**Kick-off: compact underwater inspection drone**

Harbour, dam and fish-farm inspection crews want a tethered, battery-powered camera vehicle that two people can launch from a quay. We plan to build 30 a year.

What it must do:

- Work to 300 m in sea or fresh water at 0 to 40 °C.
- Stow in a boat locker of 750 x 500 x 450 mm, lifting fittings included, and weigh no more than 35 kg. Two people carry it by hand.
- Run four hours at a mean electrical load of 120 W. The crew changes the battery at the waterside with one hand tool, without exposing the electronics.
- Move ahead, sideways and vertically, turn on the spot and trim its pitch. It must reach 0.8 m/s ahead in still water with the full tether trailing.
- Give full-HD video from 50° above to 50° below level, with at least 5,000 lm of light.
- Offer 30 W at the front for a tool that crews may add later.

What it must fit and survive:

- The tether is fixed: 300 m of 3.7 mm aramid-reinforced optical fibre, bent no tighter than 24 mm radius.
- It takes 420 N upward at one lifting point, and a 420 N pull aft from the tether.
- It will bump into walls and stand on rough concrete. Nothing fragile may stick out, and slack tether must not get into the propellers.
- If the link is lost, power to the propellers is cut within 1 s, and the vehicle then floats up by itself.

This is mid-priced professional equipment. Cost matters, but a lost vehicle costs the customer more than a dearer seal. We are a small subsea-instrument workshop. There is no money for moulds, and one fitter builds each vehicle with hand tools, so every housing must open again for repair.

The designer's answer:

**Pressure, drag and energy**

Three numbers shape the vehicle. At 300 m the water presses with 3.0 MPa. Four hours at 120 W is 480 Wh. For speed I take a front of 0.41 x 0.375 m and a drag coefficient of 1.2: 0.5 x 1025 x 1.2 x 0.154 x 0.8² = 61 N. Friction along 300 m of trailing tether adds about 11 N, so I need 72 N ahead.

**One dry housing or two**

A single tube for electronics and battery would fit. The 328 mm electronics tube plus a 230 mm pack and 90 mm of dome and flange comes to about 650 mm. But every battery change would then open the electronics to spray, which the brief rules out. I use two housings: electronics above and a battery pod below, which also puts the heavy pack low.

Both tubes are 6061-T6, turned from standard tube and hard anodised. The main tube is 165.1 mm outside with a 7.95 mm wall. As a long tube it buckles at E/(4(1-ν²)) x (t/r)³ = 18,960 x (7.95/78.6)³ = 19.6 MPa. A clear acrylic tube of that size would buckle near 0.9 MPa. Where the seals run, the wall is 6.05 mm and the hoop stress is 3 x 165.1/(2 x 6.05) = 41 MPa. The rear cap is 20 mm thick over a 136 mm pocket: 1.24 x 3 x (68/20)² = 43 MPa, or 74 MPa in the row where ports take 10 of every 24 mm. Yield is about 240 MPa.

Each end has two radial O-rings of 3.5 mm cord in 2.8 mm deep glands, a squeeze of 20 %. Radial seals don't depend on how tight the fitter turns a screw.

**Seeing up and down**

A flat acrylic window over the 128 mm opening would need about 33 mm of thickness to run at the stress of a dome. The dome has 76 mm outside radius and an 8 mm wall, so its stress is 3 x 76/(2 x 8) = 14 MPa. It is turned from cast acrylic and polished. The camera tilts ±60° about the dome's centre, so the view stays even. Camera and cradle weigh about 40 g; at 20 mm from the axis that is 0.008 N m, against a servo rated at 0.2 N m. The far side runs on a 5 mm dowel in a polymer sleeve.

**Seven like thrusters**

I estimate 38 N for each thruster at 3,500 rpm. The bars of its grilles cover 1,100 mm² of its two mouths, of 3,760 mm² each, and take about 38 x 1,100/(2 x 3,760) = 5.6 N of that. Two thrusters facing ahead would give 65 N, 7 N short of the need, and sideways motion would want more units. Four level thrusters at 45° serve surge, sway and yaw together, with 4 x 32.4 x 0.707 = 92 N. Two of the four always run in reverse. If those give only 70 %, 78 N remains.

Two upright thrusters beside the main housing give heave. They stand on one cross line and can't pitch the vehicle, so a seventh sits at the stern, 326 mm behind them.

The motors are bought flooded outrunners with no shaft seal to fail, running in polymer sleeves wetted by the sea. I estimate 0.32 N m at the propeller; the motor is rated at 0.35, too close for an estimate, so the torque must be measured before release. Ducts, motor bases, nose cones and propellers are sintered PA12. They need no mould, and the printer makes the hollow duct in one piece.

**A frame that doesn't sink**

Two side plates of 20 mm HDPE weigh about 5.3 kg and float slightly. The same outline in 6 mm aluminium would weigh about 4.5 kg, of which 2.8 kg remains in water and would need some 3 litres more foam. HDPE is also routed without tooling and takes knocks. The plates run from 355 mm ahead of the middle to 320 mm behind. The dome ends at 310 and the outermost ducts at 318 to 319, front and rear, so on paper a flat wall meets the plates first. Windows in the plates let the angled jets through.

A post or rock that comes between the plates would still hit a bare dome. So two 12.7 mm aluminium bars join the plates 20 mm ahead of it, one above the camera's level and one below. At 0.8 m/s the vehicle, with the water that it drags along, brings about 0.5 x 50 x 0.8² = 16 J. The bars yield at 0.89 kN each after 11 mm, so they stop a post within 16/(2 x 0.89) + 11/2 = 14 mm. A round rock 250 mm across sinks another 125 - √(131.4² - 65²) = 11 mm between them. That makes 25 mm, and the dome begins 27 mm behind the bars' middle. Such a blow leaves the bars bent by some 14 - 11 = 3 mm, more than the 2 mm to spare, so bent bars must be renewed before the next dive.

Threads in HDPE creep, so the M5 frame screws pull on steel barrel nuts. Two 15 mm cross frames hold both housings with 0.8 mm play. Between 20 and 0 °C a 166 mm seat shrinks by up to 0.7 mm, which leaves 0.1 mm for tolerances; whether the tube still comes out has to be tried at 0 °C.

HDPE alone is too soft for the lifting eye. An aluminium channel straddles each top beam. With 420 N at the middle of a 370 mm span, 420 x 370/4 / 913 mm³ = 43 MPa in the channel. Outside its last screw the HDPE beam works alone: 210 N x 60 mm / 1,880 mm³ = 7 MPa. The tether pulls on an eye nut in the rear channel, rated at 70 kg sideways, or 690 N.

Foam fills the space under the deck. Four stainless weights slide on two low rods to level the vehicle.

**Current, heat and cables**

The pack is 14.4 V and 35 Ah, or 504 Wh. At a peak of 115 A, each of seven parallel cells gives 16.4 A of its 25 A rating. Two 16 mm² leads and a wet-mate plug carry this to the main housing. Seven motor controllers sit under an 11 mm aluminium bridge that leads their heat into the rear cap.

A solid-state contactor feeds the motors. A hardware timer holds it closed for 0.5 s after each message from the console, so a hung computer can't keep the propellers turning.

All outside cables enter the rear cap, through bought glands and one fibre connector, and P-clips hold the long ones taut. One grille over the stern thruster, where slack tether would fall first, would leave 13 of the 14 thruster mouths open. So every duct has a grille printed into its outlet, and every motor base one for the inlet. Their gaps are 6 mm wide, too narrow for a finger, and at most 27 mm long. A loop of tether at 24 mm radius dips 25.9 - √(25.9² - 13.5²) = 4 mm into them, and the blades turn at least 13 mm behind. Zinc anodes protect both housings.

**Building and opening it**

The fitter builds the four level thrusters first, then joins the cross frames with the rods and pod rails. The rear cap is screwed to the rear frame with its tray standing open, so every lead is connected in plain sight. Side plates, floats and beams follow. The main tube, with its dome, then slides on from the front, the guard bars follow, and the battery pod goes in last, below them. For repair, the guard bars come off with four screws. Then five screws come out, two of them go into jack threads in the cap, and they push the tube off its seals. No cable is disturbed.

For a battery change, the crew unplugs the pod, loosens two captive latch screws by five turns, swings the latches aside and draws the pod out on two acetal rails.

**Check against the brief**

The model doesn't yet have what is called for below before release: a pack with more than seven parallel cells, a closer guard for the dome, longer plates aft, a guide for the tether's tail, a stronger tether eye and a 4 A tool fuse.

- Depth 300 m: stresses are low on paper; to be tested, with both housings and the lamps proved at 4.5 MPa. The dome is the part I watch.
- Locker: met, 675 x 410 x 394 mm of 750 x 500 x 450 with the shackle upright and the tether termination laid aft.
- Mass: met, 29.6 of 35 kg.
- Four hours: met with a new pack at room temperature, 504/120 = 4.2 h, which leaves only 5 % for ageing; missed in water near 0 °C, where cells give some 10 % less: 0.9 x 4.2 = 3.8 h. Before release the pack needs more parallel cells, their number to be set by a discharge test of aged cells at 0 °C; the pod grows longer and heavier, so trim and foam must be worked out again. At full power on every motor the pack lasts only 18 minutes.
- Battery change: met with one hex key, by exchanging the whole pod for a charged one.
- Directions of motion: met by the layout. Speed of 0.8 m/s: to be tested with the grilles on; 78 to 92 N estimated, against 72 N.
- View and light: met for tilt and light, ±60° against 50° and 4 x 1,500 = 6,000 lm against 5,000. The full-HD picture is to be tested, since the guard bars cross it 22° above and 41° below level and hide some 6° each.
- Tool supply: met at 14.4 V, missed at the 12 V of a nearly empty pack. A fuse carries 75 % of its rating for long: 0.75 x 3 A x 12 V = 27 W. It has to be a 4 A fuse, for 36 W.
- Lift and tether pull of 420 N: met for straight pulls, with 43 of 240 MPa in the channel, 7 of some 25 MPa in the HDPE and 420 of 690 N on the eye nut. The tether termination holds 1 kN, more than its eye nut, so a hard snag could bend the eye first; it has to be a stronger one. The lifting eye is at the front, so the vehicle hangs nose up, and its slanting pull on the eye bolt has yet to be worked out.
- Bumps: met against flat walls ahead, with the dome 45 mm behind the plates' front ends. Astern it isn't shown: the stern thruster's duct lies only 1 mm inside, which tolerances may use up, so the plates must reach further aft. By the sums above, and as long as the guard bars are straight, met too against upright posts. Rocks of 250 mm or more that come head-on are in doubt, with 25 of 27 mm used on a guessed 50 kg. A smaller rock, the end of a pole or anything that comes in over the upper bar can still hit the dome, and there the need is missed. Before release a closer guard has to be worked out that still leaves the camera its view.
- Standing on rough concrete: met on the HDPE plates, with the HDPE frames 6 mm and the pod's tube 20 mm clear.
- Tether in propellers: to be tested in a tank. All 14 mouths have grilles, and a loop at 24 mm radius stays 9 mm off the blades by the sum above; slack that is kinked tighter could reach further in.
- Power cut: met, 0.5 of 1 s. Floating up: to be tested in a tank; I estimate 0.35 kg of lift in sea water. From that comes off what the foam loses at 300 m and what the tether weighs in water, both still to be worked out. For fresh water one pair of weights comes off, which means unscrewing the rods.
- 0 to 40 °C: to be tested. At 115 A the pack may run 27 K over the water, so in warm water the controller cuts thrust back from 55 °C.
- Tether bend: not shown in the slack tail, which is drawn right at the limit of 24 mm but not held there when the termination swivels, so it needs a guide; to be tested on the working side, where a bend restrictor guards it.
- Opening for repair: met, since screws or threaded bezels close every housing. The LEDs are bonded into their lamp bodies.
- Price: not costed. No piece that we make needs a mould.

design.py (build123d, millimetres) builds the pieces and their assembly, and ends with product, the parts list, where each made piece names the folder of its shop programs. Its other words: bodies: what moves as one, the first standing still; joins: how the copies of a body hold; joints: a tree, each at 0 in the pose drawn; holds_by: the pair that keeps a setting, or hand, or load; cables: drawn only; order: each copy with the way it comes from, and how far; show: about six seconds of the product at work; slack: loose by nature, but captive; yearly: how many are made in a year; spec: the ratings, loads, sizes and flows of such a product; drives: what moves each axis; balances: it walks, flies, swims or balances. Part 1 of 4:

FILE: design.py
"""Compact underwater inspection drone: an open frame with seven thrusters, a tilting camera and a battery pod, for 300 m."""

import math
from functools import cache

from build123d import *


SIDES = (1, -1)
CLEAR = {2: 2.4, 2.2: 2.6, 2.9: 3.4, 3: 3.4, 4: 4.5, 4.2: 4.5, 5: 5.5, 8: 9}  # clearance holes
PILOT = {2.2: 1.7, 2.9: 2.3, 4.2: 3}  # pilot holes of tapping screws
PITCH = {2: 0.4, 3: 0.5, 4: 0.7, 5: 0.8, 6: 1.0, 8: 1.25, 10: 1.5, 14: 1.5, 20: 1.5, 24: 1.5, 30: 1.0}
LEAD_IN = 0.5

# Vehicle
LENGTH, WIDTH, HEIGHT = 675, 410, 375
REAR_END = 320  # of the side plates, which reach further ahead to cover the dome's guard
MID_Y = -56  # centre of thrust, under the carrying handles
HULL_Z, POD_Z = 229, 74
FRONT_Y = -220  # outer face of the front frame
REAR_Y = 2 * MID_Y - FRONT_Y

# Side plate
PLATE_T, PLATE_CORNER, PLATE_EDGE, SLOT_R = 20, 55, 4, 8
HEAD_SINK, HEAD_ROOM = 5, {3: 7, 4: 9, 5: 11}  # counterbores
INNER_X = WIDTH / 2 - PLATE_T
NOTCH_Z, NOTCH_SLANT, NOTCHES = 352, 6, [(-198, -126), (18, 124)]
ARCH_Z, ARCH_FRONT, ARCH_REAR, ARCH_FOOT = 92, -198, 50, 75
WINDOW_Z, WINDOW_R, WINDOW_SPAN, WEB_TIP = 185, 68, 166, 24
SLOTS = [(-256, -226, 283, 348), (-256, -226, 32, 95), (-104, -4, 322, 352), (95, 190, 283, 335), (228, 290, 283, 345),
         (228, 290, 117, 253), (92, 190, 28, 92), (228, 290, 28, 92)]  # from y, to y, from z, to z
SPARE_HOLES = [(-297, 88), (-297, 138), (-297, 232), (-152, 132)]
GUARD_D, GUARD_BOLTS = 12.7, [(-337, 270), (-337, 140)]  # bars ahead of the dome; the pod passes below them

# Cross frames
FRAME_T, FRAME_FILLET = 15, 5
HULL_RING_R, POD_RING_R, WAIST, SEAT_PLAY = 101, 68, 124, 0.8
NUT_X, NUT_D, NUT_SEAT, NUT_LENGTH, BOLT_DEPTH = INNER_X - 14, 10, 9.95, 12, 23  # the barrel nuts are pushed to the floor of blind seats, and stay as turned
UPPER_ROOT, UPPER_ARM_Z, UPPER_ARM_W = (90, 228), 270, 24
LOWER_ROOT, LOWER_ARM_W = (62, 50), 20
FRONT_ARM_Z = 80
REAR_ARM_Z = 104
LOBE_R = 12

# Rubber-lined P-clips, each closed tight on its leads, so that no slack can gather at a thruster
CLIP_BORES = {"Cable clip": 14.8, "Float clip": 11, "Deck clip": 10, "Cap clip": 9, "Thruster lead clip": 6, "Lamp lead clip": 4.5}
CLIP_T, CLIP_W, CLIP_NECK, CLIP_THREAD = 1.2, 12, 4.8, 10.5
FLOAT_CLIP, WAIST_CLIP_Z, PLATE_CLIPS = (97, -130), 119, [(-15, 102), (60, 102)]
ARM_CLIP, ARM_CLIP_TILT, CORNER_CLIP, CORNER_CLIP_TILT = (122, 238), 27, (135, -174), 34
CAP_CLIP, CAP_CLIP_TILT, POST_D, POST_H = (46, -3), 25, 8, 25

# Top beams, crossbars, deck and floats
BEAM_W, BEAM_T, BEAM_Z, BEAM_BOLT_PITCH = 36, 20, 319, 18
FRONT_BEAM_Y, REAR_BEAM_Y = -219, 227  # outer faces
TOP_Z = BEAM_Z + BEAM_T
BAR_LENGTH, BAR_W, BAR_LEG, BAR_T, BAR_HOLES_X = 300, 47.625, 20.637, 4.8, (-125, -65, 65, 125)  # a channel
BAR_NUT_SEAT = 9.9
FENDER_X, FENDER_W, FENDER_TOP, FENDER_REACH, FENDER_DROP, FENDER_RIBS = -131, 36, 15, 26, 12, 3
FENDER_SCREW_X, FENDER_SCREW_Z, FENDER_WALL = 10, -7, 5
EYE_POCKET_D, EYE_POCKET_DEPTH, SPACER_D, SPACER_SEAT = 21, 15, 12, 12.2
DECK_T, DECK_SCREW_X, DECK_TAB_X, DECK_Y = 3, 159, 152, (-140, 170)
DECK_FOAM_HOLES, FOAM_PILOT_DEPTH, ACCESS_D = [(129, -124), (129, 40), (48, 70), (100, 154)], 20, 12
FLOAT_PLAY, FLOAT_Z, FLOAT_R = 0.5, 255, 10
BAY_X, BAY_Y, CHANNEL_X, WING_X, WING_Z = 68, (-104, -46), 28, 80, 292
WELL_D, FLOAT_STEPS_Y = 84, [(BAY_Y[0] - 2, 0), (88, 118)]
HAND_X, HAND_Y = 150, (-108, 0)  # room for the fingers behind each carrying handle
SIDE_FLOAT_X, SIDE_FLOAT_Y, SIDE_FLOAT_CUT, SIDE_FLOAT_H = 86, (-190, -112), 44, 112

# Ballast that leaves the vehicle level and 0.35 kg light in sea water; in fresh water one pair comes off
ROD_D, ROD_AT, ROD_THREAD = 9.525, (79, 43), 12
WEIGHT_D, WEIGHT_LENGTH, WEIGHT_BORE, WEIGHTS_Y = 44.45, 37, 9.8, (-131, -91)

# Rails that carry the pod from one cross frame to the other
RAIL_D, RAIL_ANGLES, RAIL_PIN_D, RAIL_PIN_LENGTH, RAIL_SEAT, RAIL_RAMP, RAIL_END_PLAY = 15.875, (-45, -135), 6, 12, 6.2, 1.5, 0.8

# Pressure housings
HULL_D, HULL_BORE, HULL_SEAL, HULL_LENGTH = 165.1, 149.2, 153, REAR_Y - FRONT_Y
POD_D, POD_BORE, POD_SEAL, POD_LENGTH = 107.95, 95.25, 99, 360
MOUTH, MOUTH_DEPTH, SEAL_RAMP, SEAL_DEPTH = 0.8, 12, 3, 36  # the wide mouth lets the O-rings pass the screw holes
SPIGOT_LENGTH, SPIGOT_PLAY = 33, 0.05
CORD, GROOVE_W, GROOVE_DEPTH, GROOVES_Z = 3.5, 4.7, 2.8, (-17, -25)  # 20 % squeeze, 73 % fill
RADIAL_Z, RADIAL_ANGLES, RADIAL_THREAD, CSK_D, CSK_SINK = FRAME_T / 2, (0, 90, 180, 270), 8.5, 9, 0.3
PIN_ANGLES, PIN_FACE_R = (65, -65), 100.5  # a key reaches the pin screws between top beam and upper arms
REAR_PIN_ANGLES, REAR_PIN_FACE_R = (116.5, -116.5), 105  # a driver reaches these through the side windows, and a third from above
FLANGE_D, FLANGE_T, FLANGE_BORE = 184, 14, 128
DOME_R, DOME_WALL, DOME_LIP_R, DOME_LIP_T = 76, 8, 82, 6
DOME_Y = FRONT_Y - FLANGE_T
FACE_CORD, FACE_GROOVE_R, FACE_GROOVE_W, FACE_GROOVE_DEPTH = 2.5, 73, 3.4, 2
RING_T, RING_SCREW_R, RING_SCREWS, RING_SINK_D, RING_SINK = 11, 87, 8, 6.5, 3.2
CAP_T, CAP_POCKET_D, CAP_FLOOR = 8, 136, 12
CAP_SCREW_R, CAP_SCREW_ANGLES, JACK_R = 87.5, (35, 145, -70, -110), 80
POD_CAP_D, POD_CAP_T, POD_POCKET_D, POD_FLOOR = 112, 24, 70, 16
PRY_ANGLES, PRY_CIRCLE, PRY_R, PRY_DEPTH = (60, 240), 58, 7, 2.5

# Ports of the rear caps (across, up)
THRUSTER_PORTS = [(39, -43), (-39, -43), (48, -19), (-48, -19), (24, -19), (-24, -19), (0, -19)]
LAMP_PORTS = [(12, 43), (-12, 43), (24, 19), (-24, 19)]
TETHER_PORT, DEPTH_PORT, VENT_PORT, THERMISTOR_PORT = (0, 19), (48, 19), (36, 43), (0, -62)
BATTERY_PORTS, ACCESSORY_PORT = [(13, -43), (-13, -43)], (-37, 43)
SMALL_PORTS = [*THRUSTER_PORTS, *LAMP_PORTS, TETHER_PORT, DEPTH_PORT, VENT_PORT, THERMISTOR_PORT]  # M10 x 1.5
LARGE_PORTS = [*BATTERY_PORTS, ACCESSORY_PORT]  # M14 x 1.5
POD_SOCKET_PORT, POD_VENT_PORT = (0, 18), (0, -25)  # M20 x 1.5, M10 x 1.5
GLAND_THREAD, GLAND_HEX, GLAND_HEAD = {10: 11, 14: 14, 20: 14}, 6, 12
ANODE_AT, POD_ANODE_AT, ANODE_D, ANODE_T, ANODE_THREAD = (62, 2), (-32, -12), 22, 10, 7.5
LEAK_SIZE, LEAK_GAP = (16, 8, 6), 1.5  # the probe stands on the spigot's tip, just over the tube's floor and below every live part
LEAK_AT = (0, LEAK_GAP + (LEAK_SIZE[1] - HULL_BORE) / 2)

# Battery pod fittings
LATCH_X, LATCH_W, LATCH_LIP_X, LATCH_LIP_T, LATCH_SINK = 65, 36, 44, 6, 3
LATCH_POST_R, LATCH_SEAT, LATCH_WASHER_T, LATCH_TRAVEL = 7.5, 22, 0.5, 5  # a nut on its tip keeps each screw captive
KEY_FLAT, KEY_PLAY = 54, 0.5  # flats on the pod's cap and on the lip let the pod in one way up only
LATCH_H = POD_CAP_T - LATCH_SINK + LATCH_LIP_T
LIP_R, LIP_T, LIP_TOP, LIP_SCREW_R, LIP_ANGLES = 67, 16, -20, 61.7, (-60, -120)
BAIL_D, BAIL_W, BAIL_H, BAIL_R, BAIL_STUB, BAIL_AXIS = 6.35, 60, 54, 10, 10, 12
BAIL_GROOVE = 6.7
KEEPER_W, KEEPER_NECK, KEEPER_TOP, KEEPER_BOTTOM, KEEPER_T = 72, 44, 28, -10, 10
KEEPER_HOLES = [(28, 21.5), (-28, 21.5), (12, -2), (-12, -2)]
PACK_D, PACK_LENGTH = 94.6, 230  # its sleeve lies 0.3 from the pod's bore, which takes the cells' heat to the water
PACK_PLUG, PACK_PLUG_NOSE, PACK_PLUG_EARS, PACK_POLE_X, PACK_SCREW_X, PACK_THREAD = (42, 16, 23), (36, 12, 12), (58, 8, 3), 14, 25, 7
HOLDER_D, HOLDER_BORE, HOLDER_SCREW_R, HOLDER_SEAT, HOLDER_WINDOW = 94.4, 76, 41.5, 5, (50, 44)
PEG_D, PEG_H, PEG_R, PEG_ANGLES = 5, 4, 42.5, (45, 135)
CUSHION_D, CUSHION_BORE, CUSHION_T, CUSHION_GAP = 92, 74, 6, 4
HOLDER_LENGTH = POD_LENGTH - 2 * SPIGOT_LENGTH - PACK_LENGTH - CUSHION_GAP

# Thruster: z toward the nose, x toward the pad
DUCT_R, DUCT_BORE_R, DUCT_HALF, DUCT_EXIT_R = 48.5, 39, 23, 42
DUCT_WALL, CHAMBER_ANGLES, CHAMBER_SPAN, DRAIN_D, DRAIN_ANGLE, DRAIN_Z = 1.4, (90, 180, 270), 76, 4.2, 33, -6
PAD_H, PAD_W, PAD_PITCH = 53, 28, 19
PAD_HOLES = [(a * PAD_PITCH / 2, b * PAD_PITCH / 2) for a in SIDES for b in SIDES]
HUB_R, TAIL_TOP, TAIL_TIP, VANES, VANE_T = 20, -10.5, -41, 3, 2.4
ARM_ANGLES, ARM_TIP_R, ARM_TIP_W, ARM_SCREW_Z, ARM_SCREW_R = (45, 135, 225, 315), 43.5, 7, 16.5, 45.8
BASE_Z, BASE_FLOOR, BASE_TOP, BASE_RIM_R, TUBE_R, TUBE_END = 17.5, (20, 23), 30, 17, 5.55, 0.5
NOSE_TIP, NOSE_SCREW_R, NOSE_SEAT, LEAD_R, LEAD_HOLE, LEAD_TURN = 72, 14, 33, 10.5, 6.6, 42
SHAFT_D, BUSH_D, BUSH_LENGTH, BUSH_FLANGE_D, BUSH_FLANGE_T, END_PLAY = 5, 7, 5, 11, 1, 0.3
PRESS = 0.03  # seats that are reamed under size
STATOR_R, STATOR_Z, ROTOR_R, ROTOR_END, ROTOR_DISC = 13.7, (2, 16), 17.5, -4.5, 3
COLLAR_D, COLLAR_T, SHAFT_FLAT = 10, 6, 2.2
COLLAR_Z = BASE_FLOOR[1] + BUSH_FLANGE_T + END_PLAY / 2
PROP_R, PROP_PITCH, PROP_Z, PROP_WALL, PROP_SCREW_R, BLADES = 38, 70, 4, 3, 9.5, 3
BLADE_ROWS = [(14, 19, 2.4), (27, 26, 2.0), (39, 30, 1.6)]  # radius, chord, thickness
GRILLE_BAR, INLET_Z, INLET_RINGS_R, OUTLET_Z, OUTLET_RINGS_R = (1.2, 6), 18, (26.5, 33.7), -22.5, (24.9, 32.2)
INSERT_D, INSERT_LENGTH, LATCH_INSERT_LENGTH, INSERT_FLANGE = {3: 4, 4: 5.6, 5: 6.4}, 6, 9.5, (8, 0.8)  # the holes; knurls of 4.6, 6.3 and 7.1 melt into them

# Thruster places
VECTOR_ANGLE, MOUNT_PAD, MOUNT_W, MOUNT_WEB = 45, (99, 180 - HULL_Z, 15), 30, 4
EAR_CIRCLE, EAR_ANGLES, EAR_R, EAR_T = 100, (-8, -45), 7, 9
EARS = [(EAR_CIRCLE * math.cos(math.radians(a)), EAR_CIRCLE * math.sin(math.radians(a))) for a in EAR_ANGLES]
HEAVE_X = INNER_X - PAD_H
STERN_Z, BRACKET_W, BRACKET_FLANGE, BRACKET_HOLES = 270, 64, 20, [(22, 9), (-22, 9)]
BRACKET_LEG, BRACKET_T, BRACKET_BEND_R = BEAM_Z - STERN_Z + 18, 3.04, 3.2

# Lamp: z forward from the window's seat
LAMP_X, LAMP_Y, LAMPS_Z = 165, -331, (316, 56)
LAMP_R, LAMP_BACK, LAMP_SCREWS_Z, LAMP_FINS_Z, FIN_GROOVE = 16, -44, (-16, -29), (-21.8, -34, -37.5), 1.5
LAMP_THREAD, LAMP_THREAD_Z, LAMP_RELIEF, LAMP_SPIGOT_R, LAMP_SEAL_H = 30, (-4, -9), 2, 11.5, 1.6
LED_POCKET_R, LED_POCKET_DEPTH, LAMP_LEAD_D, LAMP_PORT_DEPTH, LAMP_TAP_DEPTH = 9.5, 6, 5, 13.5, 7.2
PANE_D, PANE_T = 28, 4
BEZEL_R, BEZEL_FRONT, BEZEL_BACK, BEZEL_EYE_R, BEZEL_FLUTES, FLUTE_R, FLUTE_DEPTH = 18.5, 6, -10, 10.5, 6, 5, 1

# Tray and what it carries, about the housing's axis
TRAY_T, TRAY_Z, TRAY_W, TRAY_FRONT, TRAY_REAR = 2.28, -1, 124, -194, 64
TRAY_SCREWS = [(s * 37.5, y) for s in SIDES for y in (-5, 56)]
BRIDGE_T, BRIDGE_FRONT, BRIDGE_REAR, BRIDGE_FOOT_T, BRIDGE_FOOT_H = 11, -13, REAR_Y - CAP_FLOOR, 8, 13
BRIDGE_SCREWS_X, BRIDGE_SCREW_H, BRIDGE_THREAD = (-54, -18, 18, 54), 7, 9.5
STANDOFF_D, STANDOFF_H, BOARD_T = 4.2, 10, 1.6
CONTROL_SIZE, CONTROL_Y, CONTROL_HOLES = (108, 72), 26, [(a * 49, b) for a in SIDES for b in (31, -19)]
POWER_SIZE, POWER_Y, POWER_HOLES = (112, 88), -80, [(a * 50, b) for a in SIDES for b in (22, -38)] + [(0, s * 40) for s in SIDES]
TERMINALS = {"battery": (23, -32), "motors": (7, -16), "return": (-7, -16)}  # press-fit blocks M5, 180 A
TERMINAL_W, TERMINAL_H, TERMINAL_PIN_W, TERMINAL_PINS = 9, 8, 1.13, (4, 2.54, 1.5)  # pins in a row, pitch, hole
LUG_D, LUG_T, LUG_LENGTH, LUG_BARREL, LUG_OFFSET, LUG_RISE = 11, 1.2, 20, (8.2, 5.8, 10), 10.5, 14  # DIN 46234, 16 mm2, M5; the barrel's outside, bore and length
CONTACTOR_SIZE, CONTACTOR_BASE, CONTACTOR_X, CONTACTOR_HOLES = (42, 40, 18), (60, 40, 3), 15, [(26, 0), (-26, 0)]
STUDS, STUD_D, STUD_H, STUD_THREAD = {"in": (8, 0), "out": (-8, 0)}, 10, 7, 9
COMPUTER_SIZE, COMPUTER_Y, COMPUTER_HOLES = (85, 56), -58, [(a * 29, b * 24.5) for a in SIDES for b in SIDES]
CONVERTER_SIZE, CONVERTER_Y, CONVERTER_HOLES = (64, 44), -146, [(a * 28, b * 18) for a in SIDES for b in SIDES]
ESC_SIZE, ESC_Y, ESCS_X = (13.5, 40, 10), 10, (30, -30, 45, -45, 15, -15, 0)
ESC_TERMINAL = (12, 11, 8)
CLAMP_W, CLAMP_H, CLAMP_GAP, CLAMP_SPAN, SIGNAL_X = 45, 18, 11.2, 106, 4.5
CLAMP_HOLES = [(a * 57.5, b * 14) for a in SIDES for b in SIDES]
GAP_PAD = (104, 40, 1.5)  # squeezed by a fifth
GROMMET_SEAT, GROMMET_BORE = 16, 13  # the leads pass with their plugs on
FOOT_HOLES, LEAD_HOLES = [(20, -185), (-20, -185)], [(x, -24) for x in (-42, 4.5, 46)]
SENSOR_HOLE, SENSOR_HOLE_D, DESICCANT_Y = (10, 72), 12, -160

# Camera, about the dome's centre
TILT_RANGE, DISC_T, CHEEK_T, SERVO_X, PIVOT_X = 60, 6, 5, 27, -27
SERVO_SIZE, SERVO_OFFSET, SERVO_TAB, SERVO_HOLES_Y, SPLINE_H = (29, 13, 28), 8, (6, 8), (-9.5, 25.5), 4
CRADLE_X, CRADLE_INSIDE, CRADLE_BACK, CRADLE_H = (-22, 26.5), (-17, 20), (13, 16), 36
CAMERA_SIZE, CAMERA_PITCH, CAMERA_Y = 32, 28, 7
SKID_ANGLES, SKID_W, SKID_PLAY = (45, 135, 225, 315), 6, 0.8
COMPASS_SIZE, COMPASS_Z, COMPASS_HOLES, COMPASS_PAD = (24, 16), 46, [(8, 0), (-8, 0)], 2


# Shapes that several pieces use
def plan(points, radius=0, plane=Plane.XY):
    """A face through the points, with rounded corners."""
    with BuildSketch(plane) as face:
        with BuildLine():
            Polyline(*points, close=True)
        make_face()
        if radius:
            fillet(face.vertices(), radius)
    return face.sketch


def section(points):
    """Half the section (radius, z) of a round piece."""
    return plan(points, plane=Plane.XZ)


def bar(start, end, width):
    """A round-ended strip from one point to another."""
    with BuildSketch() as strip:
        SlotCenterPoint((Vector(start) + Vector(end)) / 2, end, width)
    return strip.sketch


def drill_depth(d, depth):
    """How far the tap drill goes for a blind thread."""
    return round(depth + 2 * PITCH[d], 1)


def blind_hole(d, depth):
    """A drilled hole with its point, from z = 0 down."""
    with BuildPart() as hole:
        revolve(section([(0, 2), (d / 2, 2), (d / 2, -depth), (0, -depth - 0.3 * d)]), Axis.Z)
    return hole.part


def tapped_hole(d, depth):
    """A blind thread with the drilled hole under it, from z = 0 down."""
    core, deep = (d - PITCH[d]) / 2, drill_depth(d, depth)
    with BuildPart() as hole:
        revolve(section([(0, 2), (d / 2, 2), (d / 2, -depth), (core, -depth), (core, -deep), (0, -deep - 0.6 * core)]), Axis.Z)
    return hole.part


def facing(origin, z_dir, x_dir=None):
    return Location(Plane(origin=origin, z_dir=z_dir, x_dir=x_dir))


def radial(angle, radius, z):
    """A place on a round face, with z pointing out."""
    return Rot(0, 0, angle) * Pos(radius, 0, z) * Rot(0, 90, 0)


def polar(radius, angle):
    return radius * math.cos(math.radians(angle)), radius * math.sin(math.radians(angle))


DOWN = (Align.CENTER, Align.CENTER, Align.MAX)
UP = (Align.CENTER, Align.CENTER, Align.MIN)
FLIP = Rot(180, 0, 0)


# Frame
FRAMES_Y = (FRONT_Y + FRAME_T / 2, REAR_Y - FRAME_T / 2)
BEAMS_Y = (FRONT_BEAM_Y + BEAM_W / 2, REAR_BEAM_Y - BEAM_W / 2)
FRAME_BOLTS = [(FRAMES_Y[0], UPPER_ARM_Z), (FRAMES_Y[0], FRONT_ARM_Z), (FRAMES_Y[1], UPPER_ARM_Z), (FRAMES_Y[1], REAR_ARM_Z)]
BEAM_BOLTS = [(y + s * BEAM_BOLT_PITCH / 2, BEAM_Z + BEAM_T / 2) for y in BEAMS_Y for s in SIDES]
PLATE_SCREWS = {5: FRAME_BOLTS + BEAM_BOLTS + GUARD_BOLTS,
                4: [(LAMP_Y - along, z) for z in LAMPS_Z for along in LAMP_SCREWS_Z],
                3: [(MID_Y + a, WINDOW_Z + b) for a, b in PAD_HOLES]}
PLATE_CLIP_PLACES = [facing((y, z, 0), (0, 0, -1), (0, 1, 0)) for y, z in PLATE_CLIPS]


def side_plate_face():
    front, rear = REAR_END - LENGTH, REAR_END
    top = [p for a, b in NOTCHES for p in ((a, HEIGHT), (a + NOTCH_SLANT, NOTCH_Z), (b - NOTCH_SLANT, NOTCH_Z), (b, HEIGHT))]
    arch = [(ARCH_FOOT, 0), (ARCH_REAR, ARCH_Z), (ARCH_FRONT, ARCH_Z), (ARCH_FRONT, 0)]
    web = math.asin(WINDOW_R / (WINDOW_SPAN - WEB_TIP))  # slope of the crossed webs
    apex = WEB_TIP * math.tan(web)
    reach = (WINDOW_R - apex) / math.tan(web)
    with BuildSketch() as face:
        add(plan([(front, 0), (front, HEIGHT), *top, (rear, HEIGHT), (rear, 0), *arch]))
        fillet([v for v in face.vertices() if min(v.X - front, rear - v.X) < 1], PLATE_CORNER)
        fillet([v for v in face.vertices() if min(v.X - front, rear - v.X) > PLATE_CORNER + 1], SLOT_R)
        for s in SIDES:
            centre = MID_Y + s * WINDOW_SPAN
            touch = [(centre - s * WINDOW_R * math.sin(web), WINDOW_Z + up * WINDOW_R * math.cos(web)) for up in SIDES]
            with BuildSketch(mode=Mode.SUBTRACT):  # window for a thruster's jet
                with BuildLine():
                    FilletPolyline(touch[0], (MID_Y + s * WEB_TIP, WINDOW_Z), touch[1], radius=SLOT_R)
                    ThreePointArc(touch[1], (centre + s * WINDOW_R, WINDOW_Z), touch[0])
                make_face()
            add(plan([(MID_Y, WINDOW_Z + s * apex), (MID_Y + reach, WINDOW_Z + s * WINDOW_R), (MID_Y - reach, WINDOW_Z + s * WINDOW_R)], SLOT_R - 2), mode=Mode.SUBTRACT)
        for y0, y1, z0, z1 in SLOTS:
            with Locations(((y0 + y1) / 2, (z0 + z1) / 2)):
                RectangleRounded(y1 - y0, z1 - z0, SLOT_R, mode=Mode.SUBTRACT)
    return face.sketch


@cache
def make_port_side_plate():
    """x runs aft and y up; the outer face is on top."""
    with BuildPart() as plate:
        extrude(side_plate_face(), PLATE_T, dir=(0, 0, 1))
        faces = plate.faces().sort_by(Axis.Z)
        fillet(faces[0].edges() + faces[-1].edges(), PLATE_EDGE)
        for d, places in PLATE_SCREWS.items():
            with Locations(*[(y, z, PLATE_T) for y, z in places]):
                CounterBoreHole(CLEAR[d] / 2, HEAD_ROOM[d] / 2, HEAD_SINK)
        with Locations(*SPARE_HOLES):
            Hole(CLEAR[5] / 2)
        with Locations(*PLATE_CLIP_PLACES):
            add(tapped_hole(4, CLIP_THREAD), mode=Mode.SUBTRACT)
    return plate.part


def make_starboard_side_plate():
    with BuildPart() as plate:
        add(make_port_side_plate())
        mirror(about=Plane.YZ, mode=Mode.REPLACE)
    return plate.part


PINS = [(angle, PIN_FACE_R) for angle in PIN_ANGLES]  # from the top, and the radius under the head
REAR_PINS = [*[(angle, REAR_PIN_FACE_R) for angle in REAR_PIN_ANGLES], (0, BEAM_Z - HULL_Z)]
CAP_HOLES = [polar(CAP_SCREW_R, a) for a in CAP_SCREW_ANGLES]
RAILS = [(x, POD_Z + z) for x, z in (polar((POD_D + SEAT_PLAY + RAIL_D) / 2, a) for a in RAIL_ANGLES)]
FRAME_NUT_DEPTH, BEAM_NUT_DEPTH = ((t + NUT_LENGTH) / 2 for t in (FRAME_T, BEAM_T))


def frame_face(arm_z, front):
    """Two rings and four arms; y is the height above the floor."""
    with BuildSketch() as face:
        with Locations((0, HULL_Z)):
            Circle(HULL_RING_R)
        with Locations((0, POD_Z)):
            Circle(POD_RING_R)
        with Locations((0, (HULL_Z + POD_Z) / 2)):
            Rectangle(WAIST, HULL_Z - POD_Z)
        for s in SIDES:
            for (x, z), end_z, width in ((UPPER_ROOT, UPPER_ARM_Z, UPPER_ARM_W), (LOWER_ROOT, arm_z, LOWER_ARM_W)):
                add(bar((s * x, z), (s * NUT_X, end_z), width))
                with Locations((s * NUT_X, end_z)):
                    RectangleRounded(2 * (INNER_X - NUT_X), UPPER_ARM_W + 2, 3)
            with Locations((s * LATCH_X, POD_Z), (s * ROD_AT[0], ROD_AT[1])):
                Circle(LOBE_R)
            add(bar(*[(s * x, HULL_Z + z) for x, z in EARS], 2 * LOBE_R))
        offset(amount=FRAME_FILLET)
        offset(amount=-FRAME_FILLET)
        with Locations((0, BEAM_Z)):
            Rectangle(WIDTH, HULL_RING_R, align=(Align.CENTER, Align.MIN), mode=Mode.SUBTRACT)
        for angle, r in PINS if front else REAR_PINS[:2]:  # flats under the housing's pin screws
            with Locations(Pos(0, HULL_Z) * Rot(0, 0, angle) * Pos(0, r)):
                RectangleRounded(26, 12, FRAME_FILLET, align=(Align.CENTER, Align.MIN), mode=Mode.SUBTRACT)
        for z, d in ((HULL_Z, HULL_D), (POD_Z, POD_D)):
            with Locations((0, z)):
                Circle((d + SEAT_PLAY) / 2, mode=Mode.SUBTRACT)
    return face.sketch


def frame_holes(arm_z, front):
    """Through holes by diameter."""
    holes = {RAIL_SEAT: RAILS,
             CLEAR[5]: [(s * ROD_AT[0], ROD_AT[1]) for s in SIDES],
             CLEAR[4]: [(s * x, HULL_Z + z) for s in SIDES for x, z in EARS]}
    if front:
        holes[CLEAR[3]] = [(x, POD_Z + z) for x, z in (polar(LIP_SCREW_R, a) for a in LIP_ANGLES)]
        holes[INSERT_D[5]] = [(s * LATCH_X, POD_Z) for s in SIDES]
    else:
        holes[CLEAR[4]] += [(x, HULL_Z + z) for x, z in CAP_HOLES]
    return holes


def frame_nuts(arm_z):
    return [(s * NUT_X, z) for s in SIDES for z in (UPPER_ARM_Z, arm_z)]


def frame_bolt_places(arm_z):
    return [facing((s * INNER_X, z, FRAME_T / 2), (s, 0, 0)) for s in SIDES for z in (UPPER_ARM_Z, arm_z)]


PIN_DEPTH = 26
PIN_PLACES, REAR_PIN_PLACES = ([Pos(0, HULL_Z) * radial(90 + a, r, FRAME_T / 2) for a, r in pins] for pins in (PINS, REAR_PINS))
WAIST_CLIP_PLACES = [facing((s * WAIST / 2, WAIST_CLIP_Z, FRAME_T / 2), (s, 0, 0), (0, 1, 0)) for s in SIDES]
ARM_CLIP_PLACES = [facing((s * ARM_CLIP[0], ARM_CLIP[1], 0), (0, 0, -1), polar(1, 90 + s * ARM_CLIP_TILT)) for s in SIDES]


def cross_frame(arm_z, front):
    with BuildPart() as frame:
        extrude(frame_face(arm_z, front), FRAME_T, dir=(0, 0, 1))
        seats = [e for e in frame.faces().sort_by(Axis.Z)[-1 if front else 0].edges() if e.is_closed]  # both housings come in from the front
        chamfer(seats, 2 * LEAD_IN)
        for d, places in frame_holes(arm_z, front).items():
            with Locations(*places):
                Hole(d / 2)
        with Locations(*[(x, y, FRAME_T * front) for x, y in frame_nuts(arm_z)]):  # from the forward face
            Cylinder(NUT_SEAT / 2, 2 * FRAME_NUT_DEPTH, mode=Mode.SUBTRACT)
        with Locations(*frame_bolt_places(arm_z)):
            add(blind_hole(CLEAR[5], BOLT_DEPTH), mode=Mode.SUBTRACT)
        with Locations(*(PIN_PLACES if front else REAR_PIN_PLACES)):
            Cylinder(CLEAR[4] / 2, PIN_DEPTH, align=DOWN, mode=Mode.SUBTRACT)
        with Locations(*(ARM_CLIP_PLACES if front else WAIST_CLIP_PLACES)):
            add(tapped_hole(4, CLIP_THREAD), mode=Mode.SUBTRACT)
    return frame.part


def make_front_frame():
    return cross_frame(FRONT_ARM_Z, True)


def make_rear_frame():
    return cross_frame(REAR_ARM_Z, False)


BEAM_NUTS = [(s * NUT_X, (BEAM_W + k * BEAM_BOLT_PITCH) / 2) for s in SIDES for k in SIDES]
BEAM_TOP_HOLES = [(s * DECK_SCREW_X, BEAM_W / 2) for s in SIDES]
BAR_HOLES = [(x, BEAM_W / 2) for x in BAR_HOLES_X]
BAR_NUT_DEPTH = (BEAM_W + NUT_LENGTH) / 2
BAR_NUT_PLACES = [facing((x, BEAM_W, BEAM_T / 2), (0, 1, 0), (0, 0, 1)) for x in BAR_HOLES_X]
BEAM_UNDER_HOLES = [(x, BEAM_W - y) for x, y in BRACKET_HOLES]
BEAM_THREAD = 14.5
BEAM_BOLT_PLACES = [facing((math.copysign(INNER_X, x), y, BEAM_T / 2), (x, 0, 0)) for x, y in BEAM_NUTS]
BEAM_THREAD_PLACES = [*[Pos(x, y, BEAM_T) for x, y in BEAM_TOP_HOLES], *[Pos(x, y) * FLIP for x, y in BEAM_UNDER_HOLES]]


def make_top_beam():
    """y runs inward from the beam's outer face."""
    with BuildPart() as beam:
        Box(2 * INNER_X, BEAM_W, BEAM_T, align=(Align.CENTER, Align.MIN, Align.MIN))
        with Locations(*[(x, y, BEAM_T) for x, y in BEAM_NUTS]):
            Hole(NUT_SEAT / 2, BEAM_NUT_DEPTH)
        with Locations(*BEAM_BOLT_PLACES):
            add(blind_hole(CLEAR[5], BOLT_DEPTH), mode=Mode.SUBTRACT)
        with Locations(*BEAM_THREAD_PLACES):
            add(tapped_hole(4, BEAM_THREAD), mode=Mode.SUBTRACT)
        with Locations(*BAR_NUT_PLACES):  # barrel nuts for the crossbar
            add(blind_hole(BAR_NUT_SEAT, BAR_NUT_DEPTH), mode=Mode.SUBTRACT)
        with Locations(*BAR_HOLES):
            Hole(CLEAR[5] / 2)
        with Locations(Pos(0, BEAM_W / 2) * FLIP):
            CounterBoreHole(SPACER_SEAT / 2, EYE_POCKET_D / 2, EYE_POCKET_DEPTH)
    return beam.part


def angle_section(flange, leg, t, r):
    """Bent sheet in the y-z plane: a flange from y = 0, and a leg that hangs beyond the bend."""
    with BuildSketch(Plane.YZ) as bent:
        add(plan([(flange, 0), (flange, t), (-r - t, t), (-r - t, t - leg), (-r, t - leg), (-r, 0)]))
        fillet([v for v in bent.vertices() if abs(v.X + r) < 1e-6 and abs(v.Y) < 1e-6], r)
        fillet([v for v in bent.vertices() if abs(v.X + r + t) < 1e-6 and abs(v.Y - t) < 1e-6], r + t)
    return bent.sketch


CORNER_R = 3
BAR_FRONT = (BEAM_W - BAR_W) / 2
FENDER_PLACES = [facing((FENDER_X + s * FENDER_SCREW_X, BAR_FRONT, BAR_T + FENDER_SCREW_Z), (0, -1, 0)) for s in SIDES]


def make_crossbar():
    """Straddles its top beam and takes the eye's bending moment: 100 MPa at the tether's 1 kN. z = 0 lies on the beam."""
    with BuildPart() as crossbar:
        with BuildSketch(Plane.YZ):
            with Locations((BEAM_W / 2, BAR_T)):
                Rectangle(BAR_W, BAR_LEG, align=(Align.CENTER, Align.MAX))
            with Locations((BEAM_W / 2, 0)):
                Rectangle(BAR_W - 2 * BAR_T, BAR_LEG, align=(Align.CENTER, Align.MAX), mode=Mode.SUBTRACT)
        extrude(amount=BAR_LENGTH / 2, both=True)
        with Locations(*BAR_HOLES):
            Hole(CLEAR[5] / 2)
        with Locations((0, BEAM_W / 2)):
            Hole(CLEAR[8] / 2)
        with Locations(*FENDER_PLACES):
            Hole(1.5, BAR_T + 1)  # tapped M3
    return crossbar.part


def make_socket_fender():
    """A ribbed ramp on the crossbar's edge, which turns lines away from the accessory socket."""
    back, top = BAR_FRONT + 8, BAR_T + FENDER_TOP
    crest, nose = Vector(BAR_FRONT, top), Vector(BAR_FRONT - FENDER_REACH, BAR_T - 2)
    with BuildPart() as fender:
        with BuildSketch(Plane.YZ.offset(FENDER_X)):
            Polygon((back, BAR_T), (back, top), crest, nose, (nose.X + 3, BAR_T - FENDER_DROP), (BAR_FRONT, BAR_T - FENDER_DROP), (BAR_FRONT, BAR_T), align=None)
            with Locations(*[crest + (nose - crest) * (k + 1) / (FENDER_RIBS + 1) for k in range(FENDER_RIBS)]):
                Circle(1.5)
        extrude(amount=FENDER_W / 2, both=True)
        with Locations(*[place * Pos(0, 0, FENDER_REACH) for place in FENDER_PLACES]):
            CounterBoreHole(CLEAR[3] / 2, HEAD_ROOM[3] / 2, FENDER_REACH - FENDER_WALL)
    return fender.part


BRACKET_PAD_Z = STERN_Z - BEAM_Z + BRACKET_T


def make_stern_bracket():
    with BuildPart() as bracket:
        extrude(angle_section(BRACKET_FLANGE, BRACKET_LEG, BRACKET_T, BRACKET_BEND_R), BRACKET_W / 2, both=True)
        fillet(bracket.edges().filter_by(Axis.Z).group_by(Axis.Y)[-1] + bracket.edges().filter_by(Axis.Y).group_by(Axis.Z)[0], CORNER_R)
        with Locations(*[(x, BRACKET_FLANGE - y) for x, y in BRACKET_HOLES]):
            Hole(CLEAR[4] / 2)
        with Locations(*[facing((a, 0, BRACKET_PAD_Z + b), (0, 1, 0)) for a, b in PAD_HOLES]):
            Hole(CLEAR[3] / 2)
    return bracket.part


DECK_HOLES = [(DECK_SCREW_X, y) for y in BEAMS_Y]
WING_Y = REAR_Y - FRAME_T - FLOAT_PLAY


def well_face():
    """A heave thruster's well, open to the hand room behind the carrying handle."""
    with BuildSketch() as well:
        with Locations((HAND_X, HAND_Y[0])):
            Rectangle(WIDTH / 2 - HAND_X, HAND_Y[1] - HAND_Y[0], align=Align.MIN)
        fillet(well.vertices(), FLOAT_R)
        with Locations((HEAVE_X, MID_Y)):
            Circle(WELL_D / 2)
        fillet([v for v in well.vertices() if abs(math.hypot(v.X - HEAVE_X, v.Y - MID_Y) - WELL_D / 2) < 1e-3], 2)
    return well.sketch


def deck_face():
    edge, margin = INNER_X - FLOAT_PLAY, 4
    with BuildSketch() as face:
        add(plan([(DECK_TAB_X, FRONT_BEAM_Y), (edge, FRONT_BEAM_Y), (edge, REAR_BEAM_Y), (DECK_TAB_X, REAR_BEAM_Y), (DECK_TAB_X, DECK_Y[1]),
                  (WING_X + margin, DECK_Y[1]), (WING_X + margin, WING_Y - margin), (CHANNEL_X + margin, WING_Y - margin), (CHANNEL_X + margin, BAY_Y[1] + margin),
                  (BAY_X + margin, BAY_Y[1] + margin), (BAY_X + margin, DECK_Y[0]), (DECK_TAB_X, DECK_Y[0])], 5))
        add(well_face(), mode=Mode.SUBTRACT)
        fillet([v for v in face.vertices() if abs(v.X - edge) < 1e-3 and round(v.Y) in HAND_Y], 5)
    return face.sketch


def make_deck_plate():
    with BuildPart() as deck:
        extrude(deck_face(), DECK_T, dir=(0, 0, 1))
        with Locations(*DECK_HOLES, *DECK_FOAM_HOLES):
            Hole(CLEAR[4] / 2)
    return deck.part


FLOAT_Y = (FRONT_Y + FRAME_T + FLOAT_PLAY, REAR_BEAM_Y - BEAM_W / 2 - 2)
REBATES_Y = (BEAMS_Y[0] + BAR_W / 2 + FLOAT_PLAY, BEAMS_Y[1] - BAR_W / 2 - FLOAT_PLAY)
TROUGH_R = HULL_D / 2 + SEAT_PLAY
FLOAT_PILOTS = [(s * x, y) for s in SIDES for x, y in DECK_FOAM_HOLES]


def float_face():
    right = [(INNER_X - FLOAT_PLAY, FLOAT_Y[0]), (INNER_X - FLOAT_PLAY, FLOAT_Y[1]), (WING_X, FLOAT_Y[1]), (WING_X, WING_Y),
             (CHANNEL_X, WING_Y), (CHANNEL_X, BAY_Y[1]), (BAY_X, BAY_Y[1]), (BAY_X, BAY_Y[0])]
    with BuildSketch() as face:
        add(plan(right + [(-x, y) for x, y in reversed(right)], FLOAT_R))
        add([well_face(), Rot(0, 180, 0) * well_face()], mode=Mode.SUBTRACT)
        fillet([v for v in face.vertices() if abs(v.X) > INNER_X - 1 and round(v.Y) in HAND_Y], 5)
    return face.sketch


def make_main_float():
    """Hangs from the deck plates, clear of the main housing; in water it bears on the top beams. z = 0 is its underside."""
    with BuildPart() as foam:
        extrude(float_face(), TOP_Z - FLOAT_Z, dir=(0, 0, 1))
        for y, align in zip(REBATES_Y, (Align.MAX, Align.MIN)):
            with Locations((0, y, BEAM_Z - FLOAT_Z)):
                Box(WIDTH, BEAM_W, 2 * BEAM_T, align=(Align.CENTER, align, Align.MIN), mode=Mode.SUBTRACT)
        for start, end in FLOAT_STEPS_Y:  # thinner over the heave thrusters and the rear frame
            with Locations((0, start, WING_Z - FLOAT_Z)):
                Box(WIDTH, end - start, HEIGHT, align=(Align.CENTER, Align.MIN, Align.MAX), mode=Mode.SUBTRACT)
        with Locations((0, 0, HULL_Z - FLOAT_Z)):
            Cylinder(TROUGH_R, LENGTH, rotation=(90, 0, 0), mode=Mode.SUBTRACT)
        with Locations(*[(x, y, TOP_Z - FLOAT_Z) for x, y in FLOAT_PILOTS]):
            add(blind_hole(PILOT[4.2], FOAM_PILOT_DEPTH), mode=Mode.SUBTRACT)
    return foam.part


def side_float_face():
    """The cut corner clears the front thruster's jet."""
    edge, (front, rear) = INNER_X - FLOAT_PLAY, SIDE_FLOAT_Y
    return plan([(SIDE_FLOAT_X, front), (edge - SIDE_FLOAT_CUT, front), (edge, front + SIDE_FLOAT_CUT), (edge, rear), (SIDE_FLOAT_X, rear)], FLOAT_R)


ACCESS_DROP = FLOAT_Z - HULL_Z - EARS[0][1]
ACCESS_PLACES = [facing((EARS[0][0], SIDE_FLOAT_Y[1], z), (0, 1, 0)) for z in (ACCESS_DROP, SIDE_FLOAT_H - ACCESS_DROP)]


def make_side_float():
    """Fits either side, turned over. A driver reaches the thruster mount's upper screw through it."""
    with BuildPart() as foam:
        extrude(side_float_face(), SIDE_FLOAT_H, dir=(0, 0, 1))
        with Locations(*ACCESS_PLACES):
            Hole(ACCESS_D / 2)
        with Locations(*[place for x, y in (FLOAT_CLIP, CORNER_CLIP) for place in (Pos(x, y) * FLIP, Pos(x, y, SIDE_FLOAT_H))]):
            add(blind_hole(PILOT[4.2], FOAM_PILOT_DEPTH), mode=Mode.SUBTRACT)
    return foam.part


ROD_LENGTH = HULL_LENGTH - 2 * FRAME_T


def tapped_rod(d, length):
    """A rod with an M5 thread in each end."""
    with BuildPart() as rod:
        Cylinder(d / 2, length, align=UP)
        chamfer(rod.edges().filter_by(GeomType.CIRCLE), LEAD_IN)
        with Locations(FLIP, Pos(0, 0, length)):
            add(tapped_hole(5, ROD_THREAD), mode=Mode.SUBTRACT)
    return rod.part


def make_ballast_rod():
    return tapped_rod(ROD_D, ROD_LENGTH)


def make_guard_bar():
    """Joins the side plates ahead of the dome, and comes off before the main housing is drawn."""
    return tapped_rod(GUARD_D, 2 * INNER_X)


RAIL_LENGTH = ROD_LENGTH - RAIL_END_PLAY
RAIL_END = [(RAIL_PIN_D / 2 - LEAD_IN, RAIL_PIN_LENGTH), (RAIL_PIN_D / 2, RAIL_PIN_LENGTH - LEAD_IN), (RAIL_PIN_D / 2, 0), (RAIL_D / 2 - RAIL_RAMP, 0), (RAIL_D / 2, -2 * RAIL_RAMP)]  # radius, z from the shoulder


def make_pod_rail():
    """Its pins lie in both cross frames, and its flank is level with the pod's seats."""
    end = [(r, RAIL_LENGTH / 2 + z) for r, z in [(0, RAIL_PIN_LENGTH), *RAIL_END]]
    with BuildPart() as rail:
        revolve(section(end + [(r, -z) for r, z in reversed(end)]), Axis.Z)
    return rail.part


def make_trim_weight():
    with BuildPart() as weight:
        Cylinder(WEIGHT_D / 2, WEIGHT_LENGTH)
        chamfer(weight.edges().filter_by(GeomType.CIRCLE), 2 * LEAD_IN)
        Hole(WEIGHT_BORE / 2)
        with Locations(radial(0, 0, 0)):
            Cylinder(3, WEIGHT_D, align=UP, mode=Mode.SUBTRACT)  # tapped M6
    return weight.part


# Pressure housings
def mouth_profile(bore, seal):
    """A tube's bore (radius, depth), from its end inward."""
    r = seal / 2
    return [(r + MOUTH + LEAD_IN, 0), (r + MOUTH, LEAD_IN), (r + MOUTH, MOUTH_DEPTH), (r, MOUTH_DEPTH + SEAL_RAMP), (r, SEAL_DEPTH), (bore / 2, SEAL_DEPTH + 2)]


def tube_screw_places(d, ends):
    return [radial(a, d / 2 - CSK_SINK, z) for z in ends for a in RADIAL_ANGLES]


HULL_SCREW_PLACES, POD_SCREW_PLACES = tube_screw_places(HULL_D, [RADIAL_Z]), tube_screw_places(POD_D, [RADIAL_Z, POD_LENGTH - RADIAL_Z])
HULL_PIN_PLACES = [radial(a, HULL_D / 2, z) for pins, z in ((PINS, RADIAL_Z), (REAR_PINS, HULL_LENGTH - RADIAL_Z)) for a, _ in pins]


def housing_tube(d, bore, seal, length, screws, pins=()):
    end = [(d / 2, LEAD_IN), (d / 2 - LEAD_IN, 0), *mouth_profile(bore, seal)]
    cone = (CSK_D - CLEAR[4]) / 2
    with BuildPart() as tube:
        revolve(section(end + [(r, length - z) for r, z in reversed(end)]), Axis.Z)
        with Locations(*screws):
            add(Solid.revolve(section([(0, 1), (CSK_D / 2 + 1, 1), (CLEAR[4] / 2, -cone), (CLEAR[4] / 2, -8), (0, -8)]).face(), 360, Axis.Z), mode=Mode.SUBTRACT)
        for place in pins:
            with Locations(place):
                Cylinder(CLEAR[4] / 2, 16, mode=Mode.SUBTRACT)
    return tube.part


def make_main_tube():
    return housing_tube(HULL_D, HULL_BORE, HULL_SEAL, HULL_LENGTH, HULL_SCREW_PLACES, HULL_PIN_PLACES)


def make_pod_tube():
    return housing_tube(POD_D, POD_BORE, POD_SEAL, POD_LENGTH, POD_SCREW_PLACES)


def land_r(seal):
    return seal / 2 + MOUTH - SPIGOT_PLAY


def spigot_profile(seal):
    """A cap's outside (radius, z) from the spigot's tip to its shoulder, without the grooves."""
    r = seal / 2 - SPIGOT_PLAY
    return [(r - 1, -SPIGOT_LENGTH), (r, 1 - SPIGOT_LENGTH), (r, -MOUTH_DEPTH), (land_r(seal), MOUTH - MOUTH_DEPTH), (land_r(seal), 0)]


def rim_profile(d, t):
    return [(d / 2 - LEAD_IN, 0), (d / 2, LEAD_IN), (d / 2, t - 1), (d / 2 - 1, t)]


def sealed_cap(seal, d, t, pocket_d, floor, angles=RADIAL_ANGLES):
    """A rim outside the tube and a spigot with two O-ring grooves in it; without a floor it is open."""
    inside = [(pocket_d / 2, t)] if floor is None else [(0, t), (0, floor), (pocket_d / 2, floor)]
    root = seal / 2 - GROOVE_DEPTH
    with BuildPart() as cap:
        revolve(section([*spigot_profile(seal), *rim_profile(d, t), *inside, (pocket_d / 2, 1 - SPIGOT_LENGTH), (pocket_d / 2 + 1, -SPIGOT_LENGTH)]), Axis.Z)
        for z in GROOVES_Z:
            revolve(section([(root, z), (seal, z), (seal, z - GROOVE_W), (root, z - GROOVE_W)]), Axis.Z, mode=Mode.SUBTRACT)
        with Locations(*[radial(a, land_r(seal), -RADIAL_Z) for a in angles]):
            add(tapped_hole(4, RADIAL_THREAD), mode=Mode.SUBTRACT)
    return cap.part


FLANGE_ANGLES = (*RADIAL_ANGLES, *(90 + a for a in PIN_ANGLES))
RING_HOLES = [polar(RING_SCREW_R, 360 * k / RING_SCREWS) for k in range(RING_SCREWS)]


def make_dome_flange():
    with BuildPart() as flange:
        add(sealed_cap(HULL_SEAL, FLANGE_D, FLANGE_T, FLANGE_BORE, None, FLANGE_ANGLES))
        with BuildSketch(Plane.XY.offset(FLANGE_T)):
            Circle(FACE_GROOVE_R + FACE_GROOVE_W)
            Circle(FACE_GROOVE_R, mode=Mode.SUBTRACT)
        extrude(amount=-FACE_GROOVE_DEPTH, mode=Mode.SUBTRACT)
        with Locations(*RING_HOLES):
            Hole(1.5)  # tapped M3
    return flange.part


def make_dome():
    with BuildPart() as dome:
        with BuildSketch(Plane.XZ):
            Circle(DOME_R)
            Rectangle(DOME_LIP_R, DOME_LIP_T, align=Align.MIN)
            Circle(DOME_R - DOME_WALL, mode=Mode.SUBTRACT)
            Rectangle(DOME_LIP_R, DOME_LIP_R, align=Align.MIN, mode=Mode.INTERSECT)
        revolve(axis=Axis.Z)
    return dome.part


RING_BORE = [(DOME_LIP_R + 0.7, 0), (DOME_LIP_R + 0.2, LEAD_IN), (DOME_LIP_R + 0.2, DOME_LIP_T), (DOME_R + 1, DOME_LIP_T), (DOME_R + 1, RING_T - 1), (DOME_R + 2, RING_T)]


def make_dome_ring():
    with BuildPart() as ring:
        revolve(section([*rim_profile(FLANGE_D, RING_T), *reversed(RING_BORE)]), Axis.Z)
        with Locations(*[(x, y, RING_T) for x, y in RING_HOLES]):
            CounterBoreHole(CLEAR[3] / 2, RING_SINK_D / 2, RING_SINK)
    return ring.part


def from_behind(places):
    """Places (across, up) as they lie on a cap that faces aft."""
    return [(-x, z) for x, z in places]


BRIDGE_SCREWS = [(x, TRAY_Z + BRIDGE_SCREW_H) for x in BRIDGE_SCREWS_X]
POST_HOLES = from_behind([(s * CAP_CLIP[0], CAP_CLIP[1]) for s in SIDES])
CAP_ANGLES = [90 + a for a, _ in REAR_PINS]
JACK_HOLES = [(0, s * JACK_R) for s in SIDES]

def make_rear_cap():
    """Its flange is screwed to the rear frame. Screws turned into the two jack threads push the tube off the O-rings."""
    with BuildPart() as cap:
        add(sealed_cap(HULL_SEAL, FLANGE_D, CAP_T, CAP_POCKET_D, -CAP_FLOOR, CAP_ANGLES))
        with Locations(*CAP_HOLES, *JACK_HOLES):
            Hole(2)  # tapped M4
        with Locations((*ANODE_AT, CAP_T)):
            add(tapped_hole(4, ANODE_THREAD), mode=Mode.SUBTRACT)
        for d, ports in ((10, SMALL_PORTS), (14, LARGE_PORTS)):
            with Locations(*from_behind(ports)):
                Hole(d / 2)
        with Locations(*[(x, y, CAP_T) for x, y in POST_HOLES]):
            add(tapped_hole(4, CLIP_THREAD), mode=Mode.SUBTRACT)
        with Locations(*[Pos(x, y, -CAP_FLOOR) * FLIP for x, y in BRIDGE_SCREWS]):
            add(tapped_hole(4, BRIDGE_THREAD), mode=Mode.SUBTRACT)
    return cap.part


KEEPER_THREAD, NOTCH_R = 7.5, 4


def latch_notch(side):
    with BuildSketch() as notch:
        with Locations((side * (LATCH_LIP_X + LATCH_W / 2 - 0.3), 0)):
            RectangleRounded(LATCH_W, LATCH_W + 0.6, NOTCH_R)
    return notch.sketch


PRY_SLOTS = [polar(PRY_CIRCLE, a) for a in PRY_ANGLES]


def pod_cap(d, t):
    """Two slots in the shoulder take a lever, against the tube's end."""
    with BuildPart() as cap:
        add(sealed_cap(POD_SEAL, d, t, POD_POCKET_D, t - POD_FLOOR))
        with Locations(*PRY_SLOTS):
            Cylinder(PRY_R, PRY_DEPTH, align=UP, mode=Mode.SUBTRACT)
    return cap.part


def make_pod_front_cap():
    with BuildPart() as cap:
        add(pod_cap(POD_CAP_D, POD_CAP_T))
        with Locations((0, -KEY_FLAT)):
            Box(POD_CAP_D, POD_CAP_D, POD_CAP_T, align=(Align.CENTER, Align.MAX, Align.MIN), mode=Mode.SUBTRACT)
        for s in SIDES:
            extrude(Pos(0, 0, POD_CAP_T) * latch_notch(s), -LATCH_SINK, mode=Mode.SUBTRACT)
        with Locations(*[(x, y, POD_CAP_T) for x, y in KEEPER_HOLES]):
            add(tapped_hole(4, KEEPER_THREAD), mode=Mode.SUBTRACT)
    return cap.part


HOLDER_HOLES = [polar(HOLDER_SCREW_R, 90 * s) for s in SIDES]
HOLDER_THREAD = 6


def make_pod_rear_cap():
    with BuildPart() as cap:
        add(pod_cap(POD_D, CAP_T))
        with Locations((*POD_ANODE_AT, CAP_T)):
            add(tapped_hole(4, ANODE_THREAD), mode=Mode.SUBTRACT)
        for d, port in ((20, POD_SOCKET_PORT), (10, POD_VENT_PORT)):
            with Locations(port):
                Hole(d / 2)
        with Locations(*[Pos(x, y, -SPIGOT_LENGTH) * FLIP for x, y in HOLDER_HOLES]):
            add(tapped_hole(3, HOLDER_THREAD), mode=Mode.SUBTRACT)
    return cap.part


PEGS = [polar(PEG_R, a) for a in PEG_ANGLES]


def make_pack_holder():
    """Keeps the pack off the rear cap, with room for its plug and one loop of the socket's leads, which fingers lay in through the windows. z = 0 bears on the pack."""
    head = HEAD_ROOM[3] / 2
    with BuildPart() as holder:
        Cylinder(HOLDER_D / 2, HOLDER_LENGTH, align=UP)
        chamfer(holder.edges().filter_by(GeomType.CIRCLE), 2 * LEAD_IN)
        Hole(HOLDER_BORE / 2)
        with BuildSketch(Plane.YZ):
            with Locations((0, HOLDER_LENGTH / 2)):
                RectangleRounded(*HOLDER_WINDOW, SLOT_R)
        extrude(amount=HOLDER_D, both=True, mode=Mode.SUBTRACT)
        extrude(bar(*HOLDER_HOLES, 2 * head), HOLDER_LENGTH - HOLDER_SEAT, dir=(0, 0, 1), mode=Mode.SUBTRACT)
        with Locations(*HOLDER_HOLES):
            Hole(CLEAR[3] / 2)
        with Locations(*PEGS):
            Cone(PEG_D / 2 - LEAD_IN, PEG_D / 2, PEG_H, align=DOWN)
    return holder.part


def make_pack_cushion():
    """Sponge rubber, squeezed by a third; it takes up the pack's length tolerance."""
    with BuildPart() as cushion:
        Cylinder(CUSHION_D / 2, CUSHION_T, align=UP)
        Hole(CUSHION_BORE / 2)
    return cushion.part


def make_pod_latch():
    """Hooks into a notch of the pod's cap. With its screw five turns loose it lifts out of the notch and swings round on its post, clear of the pod."""
    end = LATCH_X + LATCH_POST_R + 0.5
    with BuildPart() as latch:
        with BuildSketch(Plane.XY.offset(LATCH_H)):
            with Locations(((LATCH_LIP_X + end) / 2, 0)):
                RectangleRounded(end - LATCH_LIP_X, LATCH_W, NOTCH_R)
        extrude(amount=-LATCH_LIP_T)
        chamfer(latch.edges().group_by(Axis.Z)[-1], 1)
        with Locations((LATCH_X, 0)):
            Cylinder(LATCH_POST_R, LATCH_H - LATCH_LIP_T, align=UP)
        with Locations((LATCH_X, 0, LATCH_H)):
            CounterBoreHole(CLEAR[5] / 2, HEAD_ROOM[5] / 2, LATCH_H - LATCH_SEAT)
    return latch.part


LIP_THREAD = 11
LIP_THREAD_PLACES = [Pos(*polar(LIP_SCREW_R, a)) * FLIP for a in LIP_ANGLES]


def lip_face():
    with BuildSketch() as seat:
        Circle(POD_CAP_D / 2 + 0.4)
        with Locations((0, -KEY_FLAT - KEY_PLAY)):
            Rectangle(POD_CAP_D, LIP_R, align=(Align.CENTER, Align.MAX), mode=Mode.SUBTRACT)
        fillet([v for v in seat.vertices() if v.Y < LIP_TOP], 10)
    with BuildSketch() as face:
        Circle(LIP_R)
        add(seat.sketch, mode=Mode.SUBTRACT)
        with Locations((0, LIP_TOP)):
            Rectangle(2 * LIP_R, 2 * LIP_R, align=(Align.CENTER, Align.MIN), mode=Mode.SUBTRACT)
        fillet(face.vertices().group_by(Axis.Y)[-1], 2)
    return face.sketch


def make_pod_lip():
    """Guides the pod into the frame and guards its cap from below."""
    with BuildPart() as lip:
        extrude(lip_face(), LIP_T, dir=(0, 0, 1))
        with Locations(*LIP_THREAD_PLACES):
            add(tapped_hole(3, LIP_THREAD), mode=Mode.SUBTRACT)
    return lip.part


KEEPER_SHOULDER = BAIL_AXIS + BAIL_GROOVE / 2
KEEPER_RELIEF = 2.5


def keeper_face():
    """The wide part stops the bail when it stands straight out."""
    right = [(KEEPER_NECK / 2, KEEPER_BOTTOM), (KEEPER_NECK / 2, KEEPER_SHOULDER), (KEEPER_W / 2, KEEPER_SHOULDER), (KEEPER_W / 2, KEEPER_TOP)]
    return plan(right + [(-x, y) for x, y in reversed(right)], KEEPER_RELIEF)


def make_handle_keeper():
    with BuildPart() as keeper:
        extrude(keeper_face(), KEEPER_T, dir=(0, 0, 1))
        with Locations((0, BAIL_AXIS)):
            Box(KEEPER_W, BAIL_GROOVE, BAIL_GROOVE, align=UP, mode=Mode.SUBTRACT)
        with Locations(*KEEPER_HOLES):
            Hole(CLEAR[4] / 2)
    return keeper.part


def make_handle_bail():
    half = BAIL_W / 2
    with BuildPart() as bail:
        with BuildLine() as wire:
            FilletPolyline((BAIL_STUB / 2, 0), (half, 0), (half, -BAIL_H), (-half, -BAIL_H), (-half, 0), (-BAIL_STUB / 2, 0), radius=BAIL_R)
        with BuildSketch(Plane.YZ.offset(BAIL_STUB / 2)):
            Circle(BAIL_D / 2)
        sweep(path=wire.line)
    return bail.part


# Thruster
def ogive(radius, base, tip):
    """Half the section of a streamlined cone."""
    with BuildSketch(Plane.XZ) as cone:
        with BuildLine():
            Polyline((0, tip), (0, base), (radius, base))
            Bezier((radius, base), (radius, base + 0.6 * (tip - base)), (0.4 * radius, tip), (0, tip))
        make_face()
    return cone.sketch
